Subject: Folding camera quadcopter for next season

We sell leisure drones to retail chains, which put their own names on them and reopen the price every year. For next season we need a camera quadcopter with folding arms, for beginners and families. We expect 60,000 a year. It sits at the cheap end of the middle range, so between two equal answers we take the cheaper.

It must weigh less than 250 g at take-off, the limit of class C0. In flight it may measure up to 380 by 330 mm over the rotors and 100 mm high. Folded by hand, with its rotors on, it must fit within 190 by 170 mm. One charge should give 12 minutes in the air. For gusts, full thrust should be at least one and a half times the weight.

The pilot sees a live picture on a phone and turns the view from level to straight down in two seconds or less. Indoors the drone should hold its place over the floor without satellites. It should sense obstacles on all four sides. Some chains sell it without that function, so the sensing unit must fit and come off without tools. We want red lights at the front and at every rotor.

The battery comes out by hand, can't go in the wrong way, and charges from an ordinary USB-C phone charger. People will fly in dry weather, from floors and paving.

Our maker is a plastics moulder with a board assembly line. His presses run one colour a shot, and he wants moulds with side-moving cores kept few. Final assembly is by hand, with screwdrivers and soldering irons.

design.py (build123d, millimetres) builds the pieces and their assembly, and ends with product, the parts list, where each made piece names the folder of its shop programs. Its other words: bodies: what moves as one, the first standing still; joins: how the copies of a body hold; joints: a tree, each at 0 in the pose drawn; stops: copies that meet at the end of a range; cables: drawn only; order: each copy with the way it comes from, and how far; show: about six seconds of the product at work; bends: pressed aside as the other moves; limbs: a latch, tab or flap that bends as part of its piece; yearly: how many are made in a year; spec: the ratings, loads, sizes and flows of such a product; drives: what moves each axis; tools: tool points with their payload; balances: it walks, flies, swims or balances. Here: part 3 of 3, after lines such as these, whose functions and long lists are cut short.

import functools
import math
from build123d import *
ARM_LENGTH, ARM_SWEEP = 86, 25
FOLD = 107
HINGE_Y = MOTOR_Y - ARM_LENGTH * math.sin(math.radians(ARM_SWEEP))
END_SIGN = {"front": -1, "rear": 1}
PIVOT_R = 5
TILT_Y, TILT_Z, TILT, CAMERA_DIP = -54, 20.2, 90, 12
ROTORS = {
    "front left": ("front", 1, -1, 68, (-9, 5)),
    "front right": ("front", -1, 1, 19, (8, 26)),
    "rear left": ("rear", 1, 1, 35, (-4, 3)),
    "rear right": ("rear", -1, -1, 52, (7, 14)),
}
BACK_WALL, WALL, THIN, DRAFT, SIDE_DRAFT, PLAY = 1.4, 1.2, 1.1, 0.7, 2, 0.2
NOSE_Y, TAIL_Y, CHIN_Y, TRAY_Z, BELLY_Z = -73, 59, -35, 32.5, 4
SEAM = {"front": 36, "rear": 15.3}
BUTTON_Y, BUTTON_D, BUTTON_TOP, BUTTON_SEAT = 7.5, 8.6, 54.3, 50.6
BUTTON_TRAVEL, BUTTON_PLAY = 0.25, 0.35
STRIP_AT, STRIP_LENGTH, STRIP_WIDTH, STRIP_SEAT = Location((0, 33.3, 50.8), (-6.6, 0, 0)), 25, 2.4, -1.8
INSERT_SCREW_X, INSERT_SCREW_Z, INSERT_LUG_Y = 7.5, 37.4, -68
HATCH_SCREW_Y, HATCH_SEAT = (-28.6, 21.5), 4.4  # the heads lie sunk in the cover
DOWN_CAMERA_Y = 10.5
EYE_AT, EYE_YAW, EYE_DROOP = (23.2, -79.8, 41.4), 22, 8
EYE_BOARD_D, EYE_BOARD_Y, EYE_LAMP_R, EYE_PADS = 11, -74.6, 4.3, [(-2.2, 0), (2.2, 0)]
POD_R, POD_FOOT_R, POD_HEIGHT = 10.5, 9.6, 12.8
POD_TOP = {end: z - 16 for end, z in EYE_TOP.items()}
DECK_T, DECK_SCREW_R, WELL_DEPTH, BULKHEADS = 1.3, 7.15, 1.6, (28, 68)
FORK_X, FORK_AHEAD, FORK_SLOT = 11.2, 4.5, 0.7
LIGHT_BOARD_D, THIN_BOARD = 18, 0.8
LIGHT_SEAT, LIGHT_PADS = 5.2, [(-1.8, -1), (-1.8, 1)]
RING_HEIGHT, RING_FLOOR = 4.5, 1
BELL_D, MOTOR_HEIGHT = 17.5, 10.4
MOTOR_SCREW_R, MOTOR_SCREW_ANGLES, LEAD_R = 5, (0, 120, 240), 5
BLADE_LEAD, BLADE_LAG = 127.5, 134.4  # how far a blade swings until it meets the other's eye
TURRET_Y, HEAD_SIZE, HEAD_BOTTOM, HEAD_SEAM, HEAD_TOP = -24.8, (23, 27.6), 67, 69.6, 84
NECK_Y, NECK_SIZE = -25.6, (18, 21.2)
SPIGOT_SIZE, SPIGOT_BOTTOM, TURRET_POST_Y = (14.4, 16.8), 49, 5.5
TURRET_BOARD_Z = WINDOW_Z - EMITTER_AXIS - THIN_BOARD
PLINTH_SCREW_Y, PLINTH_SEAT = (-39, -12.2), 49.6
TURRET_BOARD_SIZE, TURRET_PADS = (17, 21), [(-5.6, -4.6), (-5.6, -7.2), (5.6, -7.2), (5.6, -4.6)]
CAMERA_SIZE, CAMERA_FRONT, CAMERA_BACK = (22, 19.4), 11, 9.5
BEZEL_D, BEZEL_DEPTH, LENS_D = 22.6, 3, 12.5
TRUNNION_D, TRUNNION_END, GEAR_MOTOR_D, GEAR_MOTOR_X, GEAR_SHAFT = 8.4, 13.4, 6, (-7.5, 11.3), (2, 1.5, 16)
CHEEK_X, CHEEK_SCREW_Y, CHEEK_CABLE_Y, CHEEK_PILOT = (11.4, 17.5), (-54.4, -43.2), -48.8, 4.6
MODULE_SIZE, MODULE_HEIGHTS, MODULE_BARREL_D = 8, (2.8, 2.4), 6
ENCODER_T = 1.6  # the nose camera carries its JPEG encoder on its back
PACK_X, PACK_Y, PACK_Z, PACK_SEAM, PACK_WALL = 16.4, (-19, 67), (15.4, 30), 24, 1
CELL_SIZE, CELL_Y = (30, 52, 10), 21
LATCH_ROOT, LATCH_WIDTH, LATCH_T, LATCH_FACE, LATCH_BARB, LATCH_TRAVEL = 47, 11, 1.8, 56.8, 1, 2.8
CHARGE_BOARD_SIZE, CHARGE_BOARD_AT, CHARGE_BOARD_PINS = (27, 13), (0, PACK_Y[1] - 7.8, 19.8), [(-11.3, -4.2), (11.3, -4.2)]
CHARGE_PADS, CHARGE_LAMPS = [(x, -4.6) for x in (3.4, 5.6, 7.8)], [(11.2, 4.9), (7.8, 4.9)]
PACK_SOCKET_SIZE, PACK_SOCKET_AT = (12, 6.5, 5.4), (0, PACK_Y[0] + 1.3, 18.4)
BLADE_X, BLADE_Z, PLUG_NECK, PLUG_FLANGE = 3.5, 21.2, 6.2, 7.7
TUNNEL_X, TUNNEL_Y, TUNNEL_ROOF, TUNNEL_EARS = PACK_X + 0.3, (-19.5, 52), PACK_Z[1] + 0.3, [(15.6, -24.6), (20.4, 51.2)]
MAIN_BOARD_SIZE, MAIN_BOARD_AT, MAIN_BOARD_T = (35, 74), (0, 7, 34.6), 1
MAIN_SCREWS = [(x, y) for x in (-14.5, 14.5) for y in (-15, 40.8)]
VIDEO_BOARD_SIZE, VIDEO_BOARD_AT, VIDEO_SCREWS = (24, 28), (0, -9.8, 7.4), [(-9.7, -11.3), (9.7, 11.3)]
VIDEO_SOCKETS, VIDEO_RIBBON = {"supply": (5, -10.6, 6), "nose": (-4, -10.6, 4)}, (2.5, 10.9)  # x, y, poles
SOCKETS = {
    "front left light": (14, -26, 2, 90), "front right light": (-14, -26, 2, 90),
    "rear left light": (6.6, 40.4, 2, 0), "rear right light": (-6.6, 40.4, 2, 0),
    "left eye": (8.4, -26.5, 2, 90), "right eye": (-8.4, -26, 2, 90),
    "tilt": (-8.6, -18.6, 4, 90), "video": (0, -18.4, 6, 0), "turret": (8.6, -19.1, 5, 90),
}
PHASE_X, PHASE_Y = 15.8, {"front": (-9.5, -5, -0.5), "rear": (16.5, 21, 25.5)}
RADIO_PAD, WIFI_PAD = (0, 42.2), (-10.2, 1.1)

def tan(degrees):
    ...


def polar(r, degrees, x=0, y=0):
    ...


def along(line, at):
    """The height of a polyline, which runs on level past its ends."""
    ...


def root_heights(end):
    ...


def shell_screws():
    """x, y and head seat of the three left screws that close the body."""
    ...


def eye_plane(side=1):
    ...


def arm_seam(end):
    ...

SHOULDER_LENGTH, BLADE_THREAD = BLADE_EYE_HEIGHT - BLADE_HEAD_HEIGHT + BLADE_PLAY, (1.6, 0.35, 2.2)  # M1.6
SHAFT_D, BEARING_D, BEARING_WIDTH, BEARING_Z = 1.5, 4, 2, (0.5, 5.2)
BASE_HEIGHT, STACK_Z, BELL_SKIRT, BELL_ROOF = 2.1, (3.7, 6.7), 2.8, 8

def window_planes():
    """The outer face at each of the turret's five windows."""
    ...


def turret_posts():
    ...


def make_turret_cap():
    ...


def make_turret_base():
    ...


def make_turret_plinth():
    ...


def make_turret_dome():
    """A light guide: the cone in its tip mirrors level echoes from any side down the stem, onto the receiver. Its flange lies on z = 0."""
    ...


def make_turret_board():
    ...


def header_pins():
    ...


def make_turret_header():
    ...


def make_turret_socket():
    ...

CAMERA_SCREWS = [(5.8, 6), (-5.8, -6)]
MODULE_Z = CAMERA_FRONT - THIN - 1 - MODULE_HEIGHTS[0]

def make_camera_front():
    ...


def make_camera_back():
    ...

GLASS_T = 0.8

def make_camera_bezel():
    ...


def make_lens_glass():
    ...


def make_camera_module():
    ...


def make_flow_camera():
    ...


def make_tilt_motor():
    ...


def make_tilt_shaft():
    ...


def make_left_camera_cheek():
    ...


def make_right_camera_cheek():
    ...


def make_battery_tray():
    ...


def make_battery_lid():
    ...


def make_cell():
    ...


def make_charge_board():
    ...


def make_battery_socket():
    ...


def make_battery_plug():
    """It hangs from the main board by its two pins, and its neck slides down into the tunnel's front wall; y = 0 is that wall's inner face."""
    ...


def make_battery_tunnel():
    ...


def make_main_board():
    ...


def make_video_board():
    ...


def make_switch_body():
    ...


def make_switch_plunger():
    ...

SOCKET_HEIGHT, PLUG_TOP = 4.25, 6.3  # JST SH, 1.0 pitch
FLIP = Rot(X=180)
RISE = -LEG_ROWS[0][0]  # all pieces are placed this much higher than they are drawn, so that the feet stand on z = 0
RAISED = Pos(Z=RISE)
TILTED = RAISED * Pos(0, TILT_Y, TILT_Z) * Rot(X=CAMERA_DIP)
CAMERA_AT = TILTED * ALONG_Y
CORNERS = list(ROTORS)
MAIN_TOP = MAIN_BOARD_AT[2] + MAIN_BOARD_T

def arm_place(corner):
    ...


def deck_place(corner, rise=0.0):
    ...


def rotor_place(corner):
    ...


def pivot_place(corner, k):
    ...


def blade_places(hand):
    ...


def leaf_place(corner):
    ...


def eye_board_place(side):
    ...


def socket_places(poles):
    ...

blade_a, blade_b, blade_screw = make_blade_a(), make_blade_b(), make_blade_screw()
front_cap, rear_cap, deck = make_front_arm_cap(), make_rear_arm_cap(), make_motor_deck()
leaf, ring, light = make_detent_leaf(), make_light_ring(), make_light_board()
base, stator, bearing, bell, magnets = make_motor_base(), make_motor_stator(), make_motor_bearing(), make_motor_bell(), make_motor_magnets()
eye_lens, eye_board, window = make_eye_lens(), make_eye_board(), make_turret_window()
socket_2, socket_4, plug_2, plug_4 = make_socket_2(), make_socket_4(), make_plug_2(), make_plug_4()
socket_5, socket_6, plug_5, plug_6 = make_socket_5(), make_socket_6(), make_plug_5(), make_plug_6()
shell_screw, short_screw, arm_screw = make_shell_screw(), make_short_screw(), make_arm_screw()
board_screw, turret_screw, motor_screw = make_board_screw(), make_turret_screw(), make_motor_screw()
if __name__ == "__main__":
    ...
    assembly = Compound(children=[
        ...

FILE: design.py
        *[arm_place(c) * front_cap for c in CORNERS[:2]],  # Front arm cap
        *[arm_place(c) * rear_cap for c in CORNERS[2:]],  # Rear arm cap
        *[leaf_place(c) * leaf for c in CORNERS],  # Detent leaf
        *[deck_place(c) * deck for c in CORNERS],  # Motor deck
        *[deck_place(c) * ring for c in CORNERS],  # Light ring
        *[deck_place(c, -LIGHT_SEAT) * light for c in CORNERS],  # Light board
        *[eye_board_place(side) * eye_board for side in (1, -1)],  # Eye board
        *[deck_place(c, RING_FLOOR) * base for c in CORNERS],  # Motor base
        *[deck_place(c, RING_FLOOR) * stator for c in CORNERS],  # Motor stator
        *[deck_place(c, RING_FLOOR + z) * bearing for c in CORNERS for z in BEARING_Z],  # Motor bearing
        *[rotor_place(c) * bell for c in CORNERS],  # Motor bell
        *[rotor_place(c) * magnets for c in CORNERS],  # Motor magnets
        *[place * blade_a for place in blade_places(-1)],  # Blade A
        *[place * blade_b for place in blade_places(1)],  # Blade B
        *[pivot_place(c, k) * blade_screw for c in CORNERS for k in (0, 1)],  # Blade screw
        RAISED * make_turret_plinth(),  # Turret plinth-1
        RAISED * make_turret_base(),  # Turret base-1
        RAISED * make_turret_cap(),  # Turret cap-1
        *[RAISED * Location(plane.offset(-1.4)) * window for plane in window_planes()[:4]],  # Turret window
        RAISED * Location(window_planes()[4].offset(-1.4)) * make_turret_dome(),  # Turret dome-1
        RAISED * Pos(0, TURRET_Y, TURRET_BOARD_Z) * make_turret_board(),  # Turret board-1
        RAISED * Pos(0, NECK_Y, SPIGOT_BOTTOM) * make_turret_header(),  # Turret header-1
        RAISED * Pos(0, NECK_Y, SPIGOT_BOTTOM - 0.2) * make_turret_socket(),  # Turret socket-1
        RAISED * make_left_camera_cheek(),  # Left camera cheek-1
        RAISED * make_right_camera_cheek(),  # Right camera cheek-1
        CAMERA_AT * make_camera_front(),  # Camera front-1
        CAMERA_AT * make_camera_back(),  # Camera back-1
        CAMERA_AT * Pos(Z=CAMERA_FRONT) * make_camera_bezel(),  # Camera bezel-1
        CAMERA_AT * Pos(Z=CAMERA_FRONT + BEZEL_DEPTH - 0.2 - GLASS_T) * make_lens_glass(),  # Lens glass-1
        CAMERA_AT * Pos(Z=MODULE_Z) * make_camera_module(),  # Camera module-1
        RAISED * Pos(0, DOWN_CAMERA_Y, BELLY_Z + 1.4 + MODULE_HEIGHTS[0]) * FLIP * make_flow_camera(),  # Flow camera-1
        TILTED * make_tilt_motor(),  # Tilt motor-1
        RAISED * Pos(0, TILT_Y, TILT_Z) * make_tilt_shaft(),  # Tilt shaft-1
        RAISED * make_battery_tunnel(),  # Battery tunnel-1
        RAISED * Pos(0, TUNNEL_Y[0], BLADE_Z) * make_battery_plug(),  # Battery plug-1
        RAISED * make_battery_tray(),  # Battery tray-1
        RAISED * make_battery_lid(),  # Battery lid-1
        RAISED * Pos(0, CELL_Y, PACK_Z[0] + PACK_WALL) * make_cell(),  # Cell-1
        RAISED * Pos(CHARGE_BOARD_AT) * make_charge_board(),  # Charging board-1
        RAISED * Pos(PACK_SOCKET_AT) * make_battery_socket(),  # Battery socket-1
        RAISED * Pos(MAIN_BOARD_AT) * make_main_board(),  # Main board-1
        RAISED * Pos(VIDEO_BOARD_AT) * make_video_board(),  # Video board-1
        RAISED * Pos(0, BUTTON_Y, MAIN_TOP) * make_switch_body(),  # Switch body-1
        RAISED * Pos(0, BUTTON_Y, MAIN_TOP) * make_switch_plunger(),  # Switch plunger-1
        *[place * socket_2 for place in socket_places(2)],  # Two-pole socket
        *[place * plug_2 for place in socket_places(2)],  # Two-pole plug
        *[place * socket_4 for place in socket_places(4)],  # Four-pole socket
        *[place * plug_4 for place in socket_places(4)],  # Four-pole plug
        *[place * socket_5 for place in socket_places(5)],  # Five-pole socket
        *[place * plug_5 for place in socket_places(5)],  # Five-pole plug
        *[place * socket_6 for place in socket_places(6)],  # Six-pole socket
        *[place * plug_6 for place in socket_places(6)],  # Six-pole plug
        *[RAISED * Pos(side * x, y, z) * FLIP * shell_screw for x, y, z in shell_screws() for side in (1, -1)],  # Shell screw
        *[RAISED * Pos(0, y, PLINTH_SEAT - WALL) * FLIP * shell_screw for y in PLINTH_SCREW_Y],  # Shell screw
        *[RAISED * Pos(side * INSERT_SCREW_X, INSERT_LUG_Y + WALL, INSERT_SCREW_Z) * Rot(X=-90) * short_screw for side in (1, -1)],  # Short screw
        *[RAISED * Pos(side * sum(CHEEK_X) / 2, y, TRAY_Z + WALL) * short_screw for side in (1, -1) for y in CHEEK_SCREW_Y],  # Short screw
        *[RAISED * Pos(0, y, HATCH_SEAT) * FLIP * short_screw for y in HATCH_SCREW_Y],  # Short screw
        *[RAISED * Pos(side * x, y, SEAM["rear"] + WALL) * short_screw for x, y in TUNNEL_EARS for side in (1, -1)],  # Short screw
        *[deck_place(c, WELL_DEPTH - POD_HEIGHT) * Pos(Y=side * DECK_SCREW_R) * FLIP * arm_screw for c in CORNERS for side in (1, -1)],  # Arm screw
        *[CAMERA_AT * Pos(x, y, -THIN) * FLIP * arm_screw for x, y in CAMERA_SCREWS],  # Arm screw
        *[RAISED * Pos(x, y, MAIN_TOP) * board_screw for x, y in MAIN_SCREWS],  # Board screw
        *[RAISED * Pos(VIDEO_BOARD_AT) * Pos(x, y, THIN_BOARD) * board_screw for x, y in VIDEO_SCREWS],  # Board screw
        *[RAISED * Pos(0, y, TURRET_BOARD_Z - THIN) * FLIP * turret_screw for y in turret_posts()],  # Turret screw
        *[deck_place(c, -DECK_T) * Pos(*polar(MOTOR_SCREW_R, a)) * FLIP * motor_screw for c in CORNERS for a in MOTOR_SCREW_ANGLES],  # Motor screw
    ])


# ================================================================ product
SHELL, BLACK = "#4b4d52 plastic", "#1c1c1e plastic"
MOTOR, TILT_DRIVE = "brushless outrunner motor 1503, 4000 KV, 3.7 V 6 A", "stepper planetary gear motor 6 mm, two phases, 20 steps, 136:1, 30 ohm, 4.2 V 0.14 A"
SWITCH = "sprung key switch for surface mounting, 6 mm square, 1.6 N, 12 V 50 mA"


def made(name, material, finish, **more):
    return {name: {"folder": name.lower().replace(" ", "_"), "material": material, "finish": finish, **more}}


def tapped(x, y, z0, z1):
    return {"male": False, "d": 1.6, "pitch": 0.35, "from": [x, y, z0], "to": [x, y, z1]}


pieces = {
    **{k: v for name in ("Lower shell", "Upper shell", "Belly cover", "Front left arm", "Front right arm", "Rear left arm", "Rear right arm", "Front arm cap", "Rear arm cap",
                         "Motor deck") for k, v in made(name, "ABS", SHELL).items()},
    **{k: v for name in ("Nose insert", "Turret plinth", "Turret base", "Turret cap", "Left camera cheek", "Right camera cheek", "Camera front", "Camera back",
                         "Camera bezel", "Battery tunnel", "Battery tray", "Battery lid") for k, v in made(name, "ABS", BLACK).items()},
    **{k: v for name in ("Eye lens", "Light ring", "Light strip", "Power button") for k, v in made(name, "PC", "#f0261a plastic").items()},
    **{k: v for name in ("Turret window", "Turret dome") for k, v in made(name, "PC", "#0c0a10 plastic").items()},
    **{k: v for name in ("Blade A", "Blade B") for k, v in made(name, "PA6-GF30", "#2c2d32 plastic").items()},
    **{k: v for name in ("Main board", "Video board", "Turret board", "Charging board", "Light board", "Eye board") for k, v in made(name, "FR4", "green").items()},
    **made("Detent leaf", "stainless spring steel 301", "stainless steel", flexible=True),
    **made("Blade screw", "cold-heading steel C10C", "nickel",
           threads=[{"male": True, "d": BLADE_THREAD[0], "pitch": BLADE_THREAD[1], "from": [0, 0, 0], "to": [0, 0, -BLADE_THREAD[2]]}]),
    "Motor base": {"bought": MOTOR, "material": "aluminium", "finish": "aluminium", "grams": 0.9,
                   "threads": [tapped(*polar(MOTOR_SCREW_R, a), 0, BASE_HEIGHT) for a in MOTOR_SCREW_ANGLES]},
    "Motor stator": {"bought": MOTOR, "material": "copper on silicon steel", "finish": "copper", "grams": 3.5},
    "Motor bearing": {"bought": MOTOR, "material": "bearing steel", "finish": "steel", "grams": 0.15},
    "Motor bell": {"bought": MOTOR, "material": "aluminium and steel", "finish": "aluminium", "grams": 2.4,
                   "threads": [tapped(s * PIVOT_R, 0, MOTOR_HEIGHT, BELL_ROOF) for s in (1, -1)]},
    "Motor magnets": {"bought": MOTOR, "material": "NdFeB", "finish": "nickel", "grams": 0.8},
    "Tilt motor": {"bought": TILT_DRIVE, "material": "steel and acetal", "finish": "steel", "grams": 1.2},
    "Tilt shaft": {"bought": TILT_DRIVE, "material": "steel", "finish": "steel", "grams": 0.1},
    "Camera module": {"bought": "USB camera module 8 x 8, 640 x 480, with JPEG encoder and four leads, 3.3 V 0.3 W", "material": "plastic and glass", "finish": "black plastic", "grams": 0.8},
    "Flow camera": {"bought": "serial camera module 8 x 8, 640 x 480, with ribbon, 3.3 V 0.1 W", "material": "plastic and glass", "finish": "black plastic", "grams": 0.5},
    "Lens glass": {"bought": "cover glass 12.5 x 0.8", "material": "glass", "finish": "grey glass", "grams": 0.25},
    "Cell": {"bought": "lithium polymer pouch cell 103050, 10 x 30 x 52, 3.7 V, 1600 mAh, 25 A, with protection board and thermistor", "material": "foil pouch, lithium polymer",
             "finish": "silver foil", "grams": 33},
    "Battery plug": {"bought": "blade battery plug, angled, with board pins, 2 poles, 25 A", "material": "PA6 and plated brass", "finish": "black plastic", "grams": 2},
    "Battery socket": {"bought": "blade battery socket, 2 poles, 25 A", "material": "PA6 and plated brass", "finish": "black plastic", "grams": 1},
    "Turret header": {"bought": "pin header 2 mm, 4 poles", "material": "PA6 and plated brass", "finish": "black plastic", "grams": 0.15},
    "Turret socket": {"bought": "pin socket 2 mm, 4 poles", "material": "PA6 and plated brass", "finish": "black plastic", "grams": 0.2},
    "Switch body": {"bought": SWITCH, "material": "PA6", "finish": "black plastic", "grams": 0.25},
    "Switch plunger": {"bought": SWITCH, "material": "acetal", "finish": "grey plastic", "grams": 0.03},
    "Two-pole socket": {"bought": "JST SH socket BM02B, 1 A", "material": "PA6", "finish": "white plastic", "grams": 0.06},
    "Two-pole plug": {"bought": "JST SH plug SHR-02V, 1 A", "material": "PA6", "finish": "white plastic", "grams": 0.04},
    "Four-pole socket": {"bought": "JST SH socket BM04B, 1 A", "material": "PA6", "finish": "white plastic", "grams": 0.09},
    "Four-pole plug": {"bought": "JST SH plug SHR-04V, 1 A", "material": "PA6", "finish": "white plastic", "grams": 0.06},
    "Five-pole socket": {"bought": "JST SH socket BM05B, 1 A", "material": "PA6", "finish": "white plastic", "grams": 0.11},
    "Five-pole plug": {"bought": "JST SH plug SHR-05V, 1 A", "material": "PA6", "finish": "white plastic", "grams": 0.07},
    "Six-pole socket": {"bought": "JST SH socket BM06B, 1 A", "material": "PA6", "finish": "white plastic", "grams": 0.12},
    "Six-pole plug": {"bought": "JST SH plug SHR-06V, 1 A", "material": "PA6", "finish": "white plastic", "grams": 0.08},
    "Shell screw": {"bought": "TAPPING 1.7x6"},
    "Short screw": {"bought": "TAPPING 1.7x5"},
    "Arm screw": {"bought": "TAPPING 1.4x5"},
    "Board screw": {"bought": "TAPPING 1.4x4"},
    "Turret screw": {"bought": "TAPPING 1.4x6"},
    "Motor screw": {"bought": "ISO7045 M1.6x4"},  # these and the blade screws go in with a nylon locking patch on their threads
}


def way_of(corner):
    """1 if the arm folds anticlockwise from above."""
    end, side = ROTORS[corner][:2]
    return -side * END_SIGN[end]


def numbered(name, *numbers):
    return [f"{name}-{n}" for n in numbers]


def blade_name(corner, k):
    hand = ROTORS[corner][2]
    return f"Blade {'AB'[hand > 0]}-{2 * (ROTORS[corner][0] == 'rear') + k + 1}"


def cap_name(corner):
    end, side = ROTORS[corner][:2]
    return f"{end.capitalize()} arm cap-{1 + (side < 0)}"


def parked(corner, turns=0):
    """Rotor and blades laid back along their arm, as they are for folding."""
    end, side, hand, angle, swings = ROTORS[corner]
    heading = 270 - side * (90 - END_SIGN[end] * ARM_SWEEP) + way_of(corner) * (36 if end == "rear" else 25)
    return {f"{corner} rotor": (heading - 90 - angle + 180) % 360 - 180 + 360 * hand * turns, f"{corner} blade 1": 77 - swings[0], f"{corner} blade 2": -77 - swings[1]}


UP, DOWN, FORE, AFT, GAZE = [0, 0, 1], [0, 0, -1], [0, -1, 0], [0, 1, 0], Plane(CAMERA_AT).z_dir


def put(copies, way, travel=30):
    return {"put": [copies] if isinstance(copies, str) else copies, "from": list(way), "travel": travel}


def group(name, first, *steps):
    return {"group": name, "steps": [{"put": [first]}, *steps]}


bodies, joints, stops, drives, joins, arm_groups = {"frame": []}, [], [], [], [], []

for n, corner in enumerate(CORNERS, 1):
    end, side, hand, _, swings = ROTORS[corner]
    limb, cap = f"{corner.capitalize()} arm-1", cap_name(corner)
    motor = [f"Motor base-{n}", f"Motor stator-{n}", *numbered("Motor bearing", 2 * n - 1, 2 * n)]
    motor_screws, arm_screws = numbered("Motor screw", 3 * n - 2, 3 * n - 1, 3 * n), numbered("Arm screw", 2 * n - 1, 2 * n)
    bodies[f"{corner} arm"] = [limb, cap, f"Motor deck-{n}", f"Light ring-{n}", f"Light board-{n}", *motor, *motor_screws, *arm_screws]
    bodies[f"{corner} rotor"] = [f"Motor bell-{n}", f"Motor magnets-{n}", *numbered("Blade screw", 2 * n - 1, 2 * n)]
    behind = corner.replace("front", "rear")
    first = parked(corner) if end == "rear" else {**parked(behind), f"{behind} fold": FOLD, **parked(corner)}
    joints += [{"name": f"{corner} fold", "type": "hinge", "on": "frame", "moves": f"{corner} arm", "at": list(arm_place(corner).position + (0, 0, SEAM[end])),
                "axis": [0, 0, way_of(corner)], "range": [0, FOLD], "after": first, "holds_by": [f"Detent leaf-{n}", limb], "lifted": True},
               {"name": f"{corner} rotor", "type": "hinge", "on": f"{corner} arm", "moves": f"{corner} rotor", "at": list(rotor_place(corner).position), "axis": UP}]
    for k in (0, 1):
        bodies[f"{corner} blade {k + 1}"] = [blade_name(corner, k)]
        swing = sorted((hand * BLADE_LEAD - swings[k], -hand * BLADE_LAG - swings[k]))
        joints.append({"name": f"{corner} blade {k + 1}", "type": "hinge", "on": f"{corner} rotor", "moves": f"{corner} blade {k + 1}", "at": list(pivot_place(corner, k).position),
                       "axis": UP, "range": swing, "holds_by": "load"})
        stops += [{"joint": f"{corner} blade {k + 1}", "at": at, "between": [blade_name(corner, k), blade_name(corner, 1 - k)]} for at in swing]
    stops += [{"joint": f"{corner} fold", "at": 0, "between": [limb, "Lower shell-1"]},
              {"joint": f"{corner} fold", "at": FOLD, "between": [limb, "Upper shell-1" if end == "front" else "Lower shell-1"]}]
    # 4000 KV is 2.4 mN m an ampere: 3.3 A steady, 5.5 A peak, 14,800 rpm unloaded. Hover takes 5.4 mN m at 5,600 rpm; 95 g of thrust takes 9.7 mN m at 7,500
    drives.append({"joint": f"{corner} rotor", "by": [f"Motor stator-{n}", f"Motor bell-{n}"], "rated": 0.008, "peak": 0.013, "speed": 88800})
    # The cap is welded by ultrasound; the 0.3 ridge that melts into the seam is left off
    joins += [[f"Light board-{n}", limb, "glue"], [cap, limb, "weld"]]
    arm_groups += [group(f"{corner} deck", f"Motor deck-{n}", put(f"Light ring-{n}", UP), put([*motor, *bodies[f"{corner} rotor"][:2]], UP), put(motor_screws, DOWN)),
                   # All five wires are laid into the open arm and round its sleeve before the cap shuts them in
                   group(f"{corner} arm", limb, put(f"Light board-{n}", UP), put(f"@{corner} deck", UP), put(arm_screws, DOWN), put(cap, UP))]

CAMERA_COPIES = ["Camera front-1", "Camera back-1", "Camera bezel-1", "Lens glass-1", "Camera module-1", "Tilt motor-1", "Arm screw-9", "Arm screw-10"]
bodies["camera"] = CAMERA_COPIES
bodies["battery"] = ["Battery tray-1", "Battery lid-1", "Cell-1", "Charging board-1", "Battery socket-1"]
bodies["button"] = ["Power button-1", "Switch plunger-1"]
LATCH_PRESS = 7.5
joints += [
    {"name": "camera tilt", "type": "hinge", "on": "frame", "moves": "camera", "at": [0, TILT_Y, TILT_Z + RISE], "axis": [1, 0, 0], "range": [-CAMERA_DIP, TILT - CAMERA_DIP]},
    {"name": "battery", "type": "slide", "on": "frame", "moves": "battery", "at": [0, 20, PACK_SEAM + RISE], "axis": AFT, "range": [0, 80], "comes_out": True,
     "after": {"latch": LATCH_PRESS}, "holds_by": ["Battery lid-1", "Upper shell-1"]},
    # The button lies on the plunger with some play above it; turned over, it falls through that play and the plunger stays
    {"name": "power", "type": "slide", "on": "frame", "moves": "button", "at": [0, BUTTON_Y, BUTTON_TOP + RISE], "axis": DOWN, "range": [-BUTTON_PLAY, BUTTON_TRAVEL],
     "holds_by": ["Switch plunger-1", "Switch body-1"]},
]
stops += [{"joint": "power", "at": -BUTTON_PLAY, "between": ["Power button-1", "Upper shell-1"]}, {"joint": "power", "at": BUTTON_TRAVEL, "between": ["Switch plunger-1", "Switch body-1"]},
          {"joint": "battery", "at": 0, "between": ["Battery tray-1", "Battery plug-1"]},
          *({"joint": "camera tilt", "at": at - CAMERA_DIP, "between": ["Camera back-1", "Left camera cheek-1"]} for at in (0, TILT))]
# A step tilts the camera by 360 / 20 / 136 = 0.13 degrees, so 453 steps a second are 60 degrees. At each start it runs onto its upper stop,
# where the motor only slips steps, and counts from there.
drives.append({"joint": "camera tilt", "by": ["Tilt shaft-1", "Tilt motor-1"], "rated": 0.012, "peak": 0.018, "speed": 60})

MAIN_SOCKETS = [*numbered("Two-pole socket", *range(1, 7)), "Four-pole socket-1", "Five-pole socket-1", "Six-pole socket-1"]
BELLY_SOCKETS = ["Four-pole socket-2", "Six-pole socket-2"]
PLUGS = [name.replace("socket", "plug") for name in MAIN_SOCKETS + BELLY_SOCKETS]
joins += [
    *([f"Eye lens-{n}", "Nose insert-1", "glue"] for n in (1, 2)), *([f"Eye board-{n}", "Nose insert-1", "glue"] for n in (1, 2)),
    ["Light strip-1", "Upper shell-1", "glue"], ["Power button-1", "Switch plunger-1", "rests"],
    *([name, "Turret cap-1", "glue"] for name in [*numbered("Turret window", 1, 2, 3, 4), "Turret dome-1"]),
    ["Turret header-1", "Turret base-1", "glue"], ["Turret socket-1", "Turret plinth-1", "glue"],
    ["Turret base-1", "Turret plinth-1", "snap"], ["Turret header-1", "Turret socket-1", "press"],
    ["Camera bezel-1", "Camera front-1", "glue"], ["Lens glass-1", "Camera bezel-1", "glue"], ["Camera module-1", "Camera front-1", "glue"],
    ["Tilt motor-1", "Camera front-1", "glue"], ["Flow camera-1", "Belly cover-1", "glue"],
    ["Battery lid-1", "Battery tray-1", "weld"],  # by ultrasound; the ridge that melts is left off
    ["Cell-1", "Battery tray-1", "glue"],  # by a strip of adhesive tape
    ["Battery socket-1", "Battery tray-1", "glue"],
    *([name, "Main board-1", "solder"] for name in ["Switch body-1", "Battery plug-1", *MAIN_SOCKETS]), *([name, "Video board-1", "solder"] for name in BELLY_SOCKETS),
    *([plug, socket, "press"] for plug, socket in zip(PLUGS, MAIN_SOCKETS + BELLY_SOCKETS)),  # held by their contacts and a friction lock
]

order = [
    *arm_groups,
    group("nose", "Nose insert-1", *(put(f"Eye lens-{n}", eye_plane(side).z_dir, 10) for n, side in ((1, 1), (2, -1))), put(numbered("Eye board", 1, 2), AFT)),
    group("camera", "Camera front-1", put("Camera module-1", -GAZE), put(["Tilt motor-1", "Tilt shaft-1"], -GAZE), put("Camera back-1", -GAZE), put(CAMERA_COPIES[-2:], -GAZE),
          put("Camera bezel-1", GAZE), put("Lens glass-1", GAZE), put("Left camera cheek-1", [1, 0, 0]), put("Right camera cheek-1", [-1, 0, 0])),
    group("video board", "Video board-1", put(BELLY_SOCKETS, UP)),
    group("belly", "Belly cover-1", put("Flow camera-1", UP), put("@video board", UP), put(numbered("Board screw", 5, 6), UP)),
    group("main board", "Main board-1", put(["Switch body-1", "Switch plunger-1"], UP), put(MAIN_SOCKETS, UP), put("Battery plug-1", DOWN)),
    group("plinth", "Turret plinth-1", put("Turret socket-1", DOWN)),
    group("back", "Upper shell-1", put("Light strip-1", -Plane(STRIP_AT).z_dir, 10), put("Power button-1", DOWN), put("@plinth", UP), put(numbered("Shell screw", 7, 8), DOWN)),
    group("turret cap", "Turret cap-1", put("Turret dome-1", DOWN),
          *({"put": [f"Turret window-{n}"], "path": [list(plane.z_dir * -3), [0, 0, -20]]} for n, plane in enumerate(window_planes()[:4], 1))),
    group("turret", "Turret base-1", put("Turret header-1", DOWN), put("Turret board-1", UP), put("@turret cap", UP), put(numbered("Turret screw", 1, 2), DOWN)),
    group("battery", "Battery tray-1", put(["Cell-1", "Battery socket-1", "Charging board-1"], UP), put("Battery lid-1", UP)),
    {"put": ["Lower shell-1"]},
    put("@nose", FORE), put(numbered("Short screw", 1, 2), AFT, 8),
    put("@camera", DOWN), put(numbered("Short screw", 3, 4, 5, 6), UP),
    put("@belly", DOWN), put(numbered("Short screw", 7, 8), DOWN), put(PLUGS[-2:], UP),
    put(numbered("Detent leaf", 1, 2, 3, 4), UP, 40), *(put(f"@{corner} arm", UP, 50) for corner in CORNERS),
    put("Battery tunnel-1", UP, 50), put(numbered("Short screw", 9, 10, 11, 12), UP, 40),
    # With the body still open the phase leads are soldered in from above, black, red and yellow from the nose back. The turret's lead is plugged in last,
    # while the upper shell is held over the body.
    put("@main board", UP), put(numbered("Board screw", 1, 2, 3, 4), UP), put(PLUGS[:-2], UP),
    put("@back", UP, 60), put(numbered("Shell screw", *range(1, 7)), DOWN),
    put([blade_name(corner, k) for corner in CORNERS for k in (0, 1)], UP), put(numbered("Blade screw", *range(1, 9)), UP),
    put("@turret", UP), put("@battery", AFT, 90),
]


def lead(d, colour, *corners):
    """A wire through (body, point) corners, each rounded to more than three diameters."""
    spots = [Vector(p) for _, p in corners]
    ways = [(b - a).normalized() for a, b in zip(spots, spots[1:])]
    through = [(corners[0][0], spots[0], ways[0])]
    for (body, _), spot, before, after in zip(corners[1:], spots[1:], ways, ways[1:]):
        back = max(3.2 * d * tan(before.get_angle(after) / 2), 0.4)
        through += [(body, spot - before * back, before), (body, spot + after * back, after)]
    through.append((corners[-1][0], spots[-1], ways[-1]))
    return {"d": d, "finish": f"{colour} rubber", "through": [[body, [round(v, 2) for v in p], [round(v, 3) for v in way]] for body, p, way in through]}


def on(body, *points, place=RAISED):
    return [(body, (place * Pos(p)).position) for p in points]


def into_plug(name, k, height=45):
    """The last two corners of core k, which comes down into a plug on the main board. The wide plugs leave their first pole empty."""
    x, y, poles, angle = SOCKETS[name]
    u, v = polar(k + (poles > len(CORES)) - (poles - 1) / 2, angle, x, y)
    return on("frame", (u, v, height), (u, v, MAIN_TOP + PLUG_TOP))


def into_video_plug(name, k):
    """The last three corners of core k, which comes down the chin and back into the middle four poles of a plug on the video board."""
    x, y = VIDEO_BOARD_AT[0] + VIDEO_SOCKETS[name][0] + k - 1.5, VIDEO_BOARD_AT[1] + VIDEO_SOCKETS[name][1]
    plug = VIDEO_BOARD_AT[2] + THIN_BOARD + PLUG_TOP
    return on("frame", (x, CHIN_WAY, plug + 2.1), (x, y, plug + 2.1), (x, y, plug))


def arm_leads(corner):
    """All five pass the sleeve on the side that unwinds as the arm shuts, so that folding only slackens them."""
    end, side = ROTORS[corner][:2]
    way, body, place, y, ahead = way_of(corner), f"{corner} arm", arm_place(corner), END_SIGN[end] * HINGE_Y, -END_SIGN[end]
    level = lambda s, drop: along(arm_seam(end), s) - drop - 1.5
    round_sleeve = lambda r, z: [(*polar(r, way * angle), z) for angle in range(40, 131, 30)]
    hub, wires = root_heights(end)[1], []
    for k, colour in enumerate(("black", "red", "yellow")):
        drop, s, t = 0.5 + 0.85 * k, ARM_LENGTH - LEAD_R - 0.6, way * (1 - k) * 0.9
        z, pad = hub - drop, PHASE_Y[end][k]
        run = on(body, (s, t, POD_TOP[end] + RING_FLOOR + BELL_SKIRT), (s, t, level(s, drop)), (24, 0, level(24, drop)), (13, 0, z), (7.4, way * 0.6, z), *round_sleeve(4.9, z), place=place)
        fork = [(16, y, z), (FORK_X, y, z), (FORK_X, y + ahead * (FORK_AHEAD + 2), z)]
        if end == "front":
            loop = [(FORK_X, -30, 41.5 - k), (FORK_X, pad - 4, 41 - k), (PHASE_X, pad, 41 - k)]
        else:
            loop = [(FORK_X, 27.5 + k, z), (19.2, 27.5 + k, z), (19.2, 27.5 + k, 39.5 + 0.9 * k), (PHASE_X, pad, 39.5 + 0.9 * k)]
        wires.append(lead(0.8, colour, *run, *on("frame", *((side * u, v, w) for u, v, w in [*fork, *loop, (PHASE_X, pad, MAIN_TOP)]))))
    for k, colour in enumerate(("red", "black")):
        drop, (u, v) = 0.9 + 0.7 * k, LIGHT_PADS[k]
        z, under = hub - drop, POD_TOP[end] - LIGHT_SEAT
        run = on(body, (ARM_LENGTH + u, v, under), (ARM_LENGTH + u, v, under - 2.4 - 0.6 * k), (78, way * 1.9, under - 2.4 - 0.6 * k),
                 (70, way * 1.9, level(70, drop)), (24, way * 1.5, level(24, drop)), (13, way * 1.1, z), (7.4, way * 1.4, z), *round_sleeve(5.45, z), place=place)
        if end == "front":
            loop = [(16, y + 1, z), (13.8, y + 1, z), (14, -32, 45)]
        else:
            loop = [(16, y - 1, z), (13.8, y - 1, z), (13.8, 31.6 + 0.6 * k, z), (19.2, 31.6 + 0.6 * k, z), (19.2, 31.6 + 0.6 * k, 39), (11, 35, 39), (10.5, 36, 45)]
        wires.append(lead(0.5, colour, *run, *on("frame", *((side * u, v, w) for u, v, w in loop)), *into_plug(f"{corner} light", k)))
    return wires


def through_cheek(k, row):
    """Wire k of a row of four: out through the right trunnion, up the cheek and through the tray."""
    x, shift = row * 0.6 - 15.2, 0.6 * (k - 1.5)
    return on("frame", (x, TILT_Y + shift, TILT_Z + row * 0.6), (x, TILT_Y + 2.4 + shift, TILT_Z + 5.6), (x + 0.8, CHEEK_CABLE_Y + shift, 28), (x + 1.2, CHEEK_CABLE_Y + shift, 39 - 1.2 * row))


def on_board(origin, spot, rise):
    return origin[0] + spot[0], origin[1] + spot[1], origin[2] + rise


CORES = ("red", "white", "yellow", "black")
CHIN_WAY, LOOP_Y = -32, -59  # where wires go down to the belly, and where the turret's lead turns back in the nose
DOWN_RIBBON = on_board(VIDEO_BOARD_AT, VIDEO_RIBBON, THIN_BOARD + 0.5)
CELL_FRONT = CELL_Y - CELL_SIZE[1] / 2
WIFI_FOOT = on_board(VIDEO_BOARD_AT, WIFI_PAD, THIN_BOARD)
# Supply: the cell gives 3.7 V, 6.5 A in hover and 22 A at most, through two 18 AWG leads in the pack and the blade plug on the main board.
# Charging: 5 V from the USB socket at the tail of the drawer, 0.5 A into the cell through two leads; a third comes from its thermistor.
# 3.0 V, 0.3 A from the main board's 0.5 A regulator, which the power button latches: flight controller, inertial sensor, barometer, radio,
# speed controllers, turret. The turret's lead has a five-pole plug and is 80 long, so that the upper shell lifts by 60 with it plugged in.
# Each motor: a three-phase bridge with its own controller on the cell's rail, 3.3 A steady and 5.5 A peak, three 26 AWG FEP leads through its arm and hinge.
# Lights: four pod boards of 35 mA and two eye boards of 20 mA, from the cell's rail through a resettable 0.35 A fuse and one transistor.
# Tilt motor: two H-bridges on the cell's rail, 0.14 A a phase, four leads through the right trunnion to a four-pole plug.
# Video board: the cell's rail through a current-limiting switch that the 3.0 V rail turns on, 0.45 A, and a serial pair, between six-pole plugs.
# Its 3.3 V regulator feeds the nose camera by four leads through the right trunnion, and the flow camera by its ribbon.
# Holding the button drops the 3.0 V rail; resistors then hold every gate off, and video and lights go out. Pulling the battery isolates all.
cables = [
    *(wire for corner in CORNERS for wire in arm_leads(corner)),
    *(lead(1.8, colour, *on("battery", *((side * BLADE_X, y, BLADE_Z) for y in (CELL_FRONT, PACK_SOCKET_AT[1] + PACK_SOCKET_SIZE[1])))) for side, colour in ((1, "red"), (-1, "black"))),
    *(lead(0.6, colour, *on("battery", *((pad[0], CELL_FRONT - ahead, z) for ahead, z in ((0, 22.8), (2.6, 22.8), (2.6, 26.9))),
                            on_board(CHARGE_BOARD_AT, pad, 26.9 - CHARGE_BOARD_AT[2]), on_board(CHARGE_BOARD_AT, pad, THIN_BOARD)))
      for pad, colour in zip(CHARGE_PADS, ("red", "black", "white"))),
    *(lead(0.5, colour, *on("frame", *((side * EYE_AT[0] + u, y, EYE_AT[2] + v) for y in (EYE_BOARD_Y + THIN_BOARD, -70.5)),
                            (side * 14, -68, 40 + 0.6 * k), (side * 8.4, -36, 45)), *into_plug(name, k))
      for side, name in ((1, "left eye"), (-1, "right eye")) for k, ((u, v), colour) in enumerate(zip(EYE_PADS, ("red", "black")))),
    *(lead(0.5, colour, *on("camera", *((x, 0.6 * (k - 1.5), 0) for x in (GEAR_MOTOR_X[0], -9.5)), place=TILTED),
           *through_cheek(k, 0), *on("frame", (-5.6, -38, 44 + 0.6 * k), (-5.6, -24, 44 + 0.6 * k)), *into_plug("tilt", k, 44 + 0.6 * k))
      for k, colour in enumerate(("red", "blue", "yellow", "black"))),
    *(lead(0.5, colour, *on("camera", *((x, y, 0.6 * (k - 1.5)) for x, y in ((-MODULE_SIZE / 2, ENCODER_T / 2 - MODULE_Z), (-8.2, ENCODER_T / 2 - MODULE_Z), (-8.2, -1.8), (-11, -1.8))), place=TILTED),
           *through_cheek(k, 1), *on("frame", (k - 5.5, -41, 37.8), (k - 5.5, CHIN_WAY, 37.8)), *into_video_plug("nose", k))
      for k, colour in enumerate(CORES)),
    lead(0.3, "orange", *on("frame", (DOWN_RIBBON[0], DOWN_CAMERA_Y, BELLY_Z + 1.4 + MODULE_HEIGHTS[0]), (DOWN_RIBBON[0], DOWN_CAMERA_Y, 10.6), (DOWN_RIBBON[0], 5.5, 10.6),
                            (DOWN_RIBBON[0], 3.6, DOWN_RIBBON[2]), DOWN_RIBBON)),
    *(lead(0.5, colour, *into_plug("video", k, 44)[::-1], *on("frame", (k - 1.5, -22.4, 44), (k - 1.5, -22.4, 38.4), (k + 3.5, CHIN_WAY, 38.4)), *into_video_plug("supply", k))
      for k, colour in enumerate(CORES)),
    *(lead(0.5, colour, *on("frame", (x, NECK_Y, SPIGOT_BOTTOM - 4.5), (x, NECK_Y, 41), (x, LOOP_Y + k, 40), (6.5, LOOP_Y + k, 40), (6.5, -34, 44 + 0.6 * k), (6.5, -24, 44 + 0.6 * k)),
           *into_plug("turret", k, 44 + 0.6 * k)) for k, (x, colour) in enumerate(zip(header_pins(), CORES))),
    *(lead(0.5, colour, *on("frame", (x, NECK_Y, SPIGOT_BOTTOM + 4.5), (x, NECK_Y, 60), (math.copysign(5.4, u), NECK_Y - 0.5, 64), (u, TURRET_Y + v, 69), (u, TURRET_Y + v, TURRET_BOARD_Z)))
      for x, (u, v), colour in zip(header_pins(), TURRET_PADS, CORES)),
    # Quarter-wave aerials for the handset and for Wi-Fi
    lead(0.6, "grey", *on("frame", (*RADIO_PAD, MAIN_TOP), (*RADIO_PAD, 39), (0, 53, 39), (-17, 53, 36))),
    lead(0.6, "grey", *on("frame", WIFI_FOOT, (*WIFI_FOOT[:2], 12), (WIFI_FOOT[0], WIFI_FOOT[1] + 28, 12))),
]


def spun(turns):
    return {f"{corner} rotor": 360 * turns * ROTORS[corner][2] for corner in CORNERS}


product = {
    "name": "Folding-arm camera quadcopter",
    "yearly": 60000,
    "pieces": pieces,
    "bodies": bodies,
    "joins": joins,
    "joints": joints,
    "stops": stops,
    "limbs": [{"name": "latch", "of": "Battery lid-1", "box": [[-LATCH_WIDTH / 2 - 0.4, LATCH_ROOT, PACK_SEAM], [LATCH_WIDTH / 2 + 0.4, PACK_Y[1] + 1, PACK_Z[1] + 2]],
               "at": [0, LATCH_ROOT, PACK_Z[1] - LATCH_T / 2], "axis": [-1, 0, 0], "range": [0, LATCH_PRESS]}],
    "bends": [[f"Detent leaf-{n}", f"{corner.capitalize()} arm-1"] for n, corner in enumerate(CORNERS, 1)],
    "drives": drives,
    "tools": [{"on": "Lens glass-1", "at": list((CAMERA_AT * Pos(Z=CAMERA_FRONT + BEZEL_DEPTH)).position), "payload_kg": 0}],
    "balances": True,
    "cables": cables,
    "order": order,
    "show": [
        {"light": True, "seconds": 0.3},
        {"move": {**spun(5), "camera tilt": TILT - CAMERA_DIP}, "seconds": 2, "steady": True},
        {"move": {**spun(8), "camera tilt": -CAMERA_DIP}, "seconds": 1.2, "steady": True},
        {"move": {name: value for corner in CORNERS for name, value in parked(corner, 8).items()}, "seconds": 0.7},
        {"move": {f"{corner} fold": FOLD for corner in CORNERS[2:]}, "seconds": 1},
        {"move": {f"{corner} fold": FOLD for corner in CORNERS[:2]}, "seconds": 1},
    ],
    "spec": {"grams": 210, "volts": 3.7, "watts": 30, "run_hours": 0.2, "size": [None, None, 95]},
}
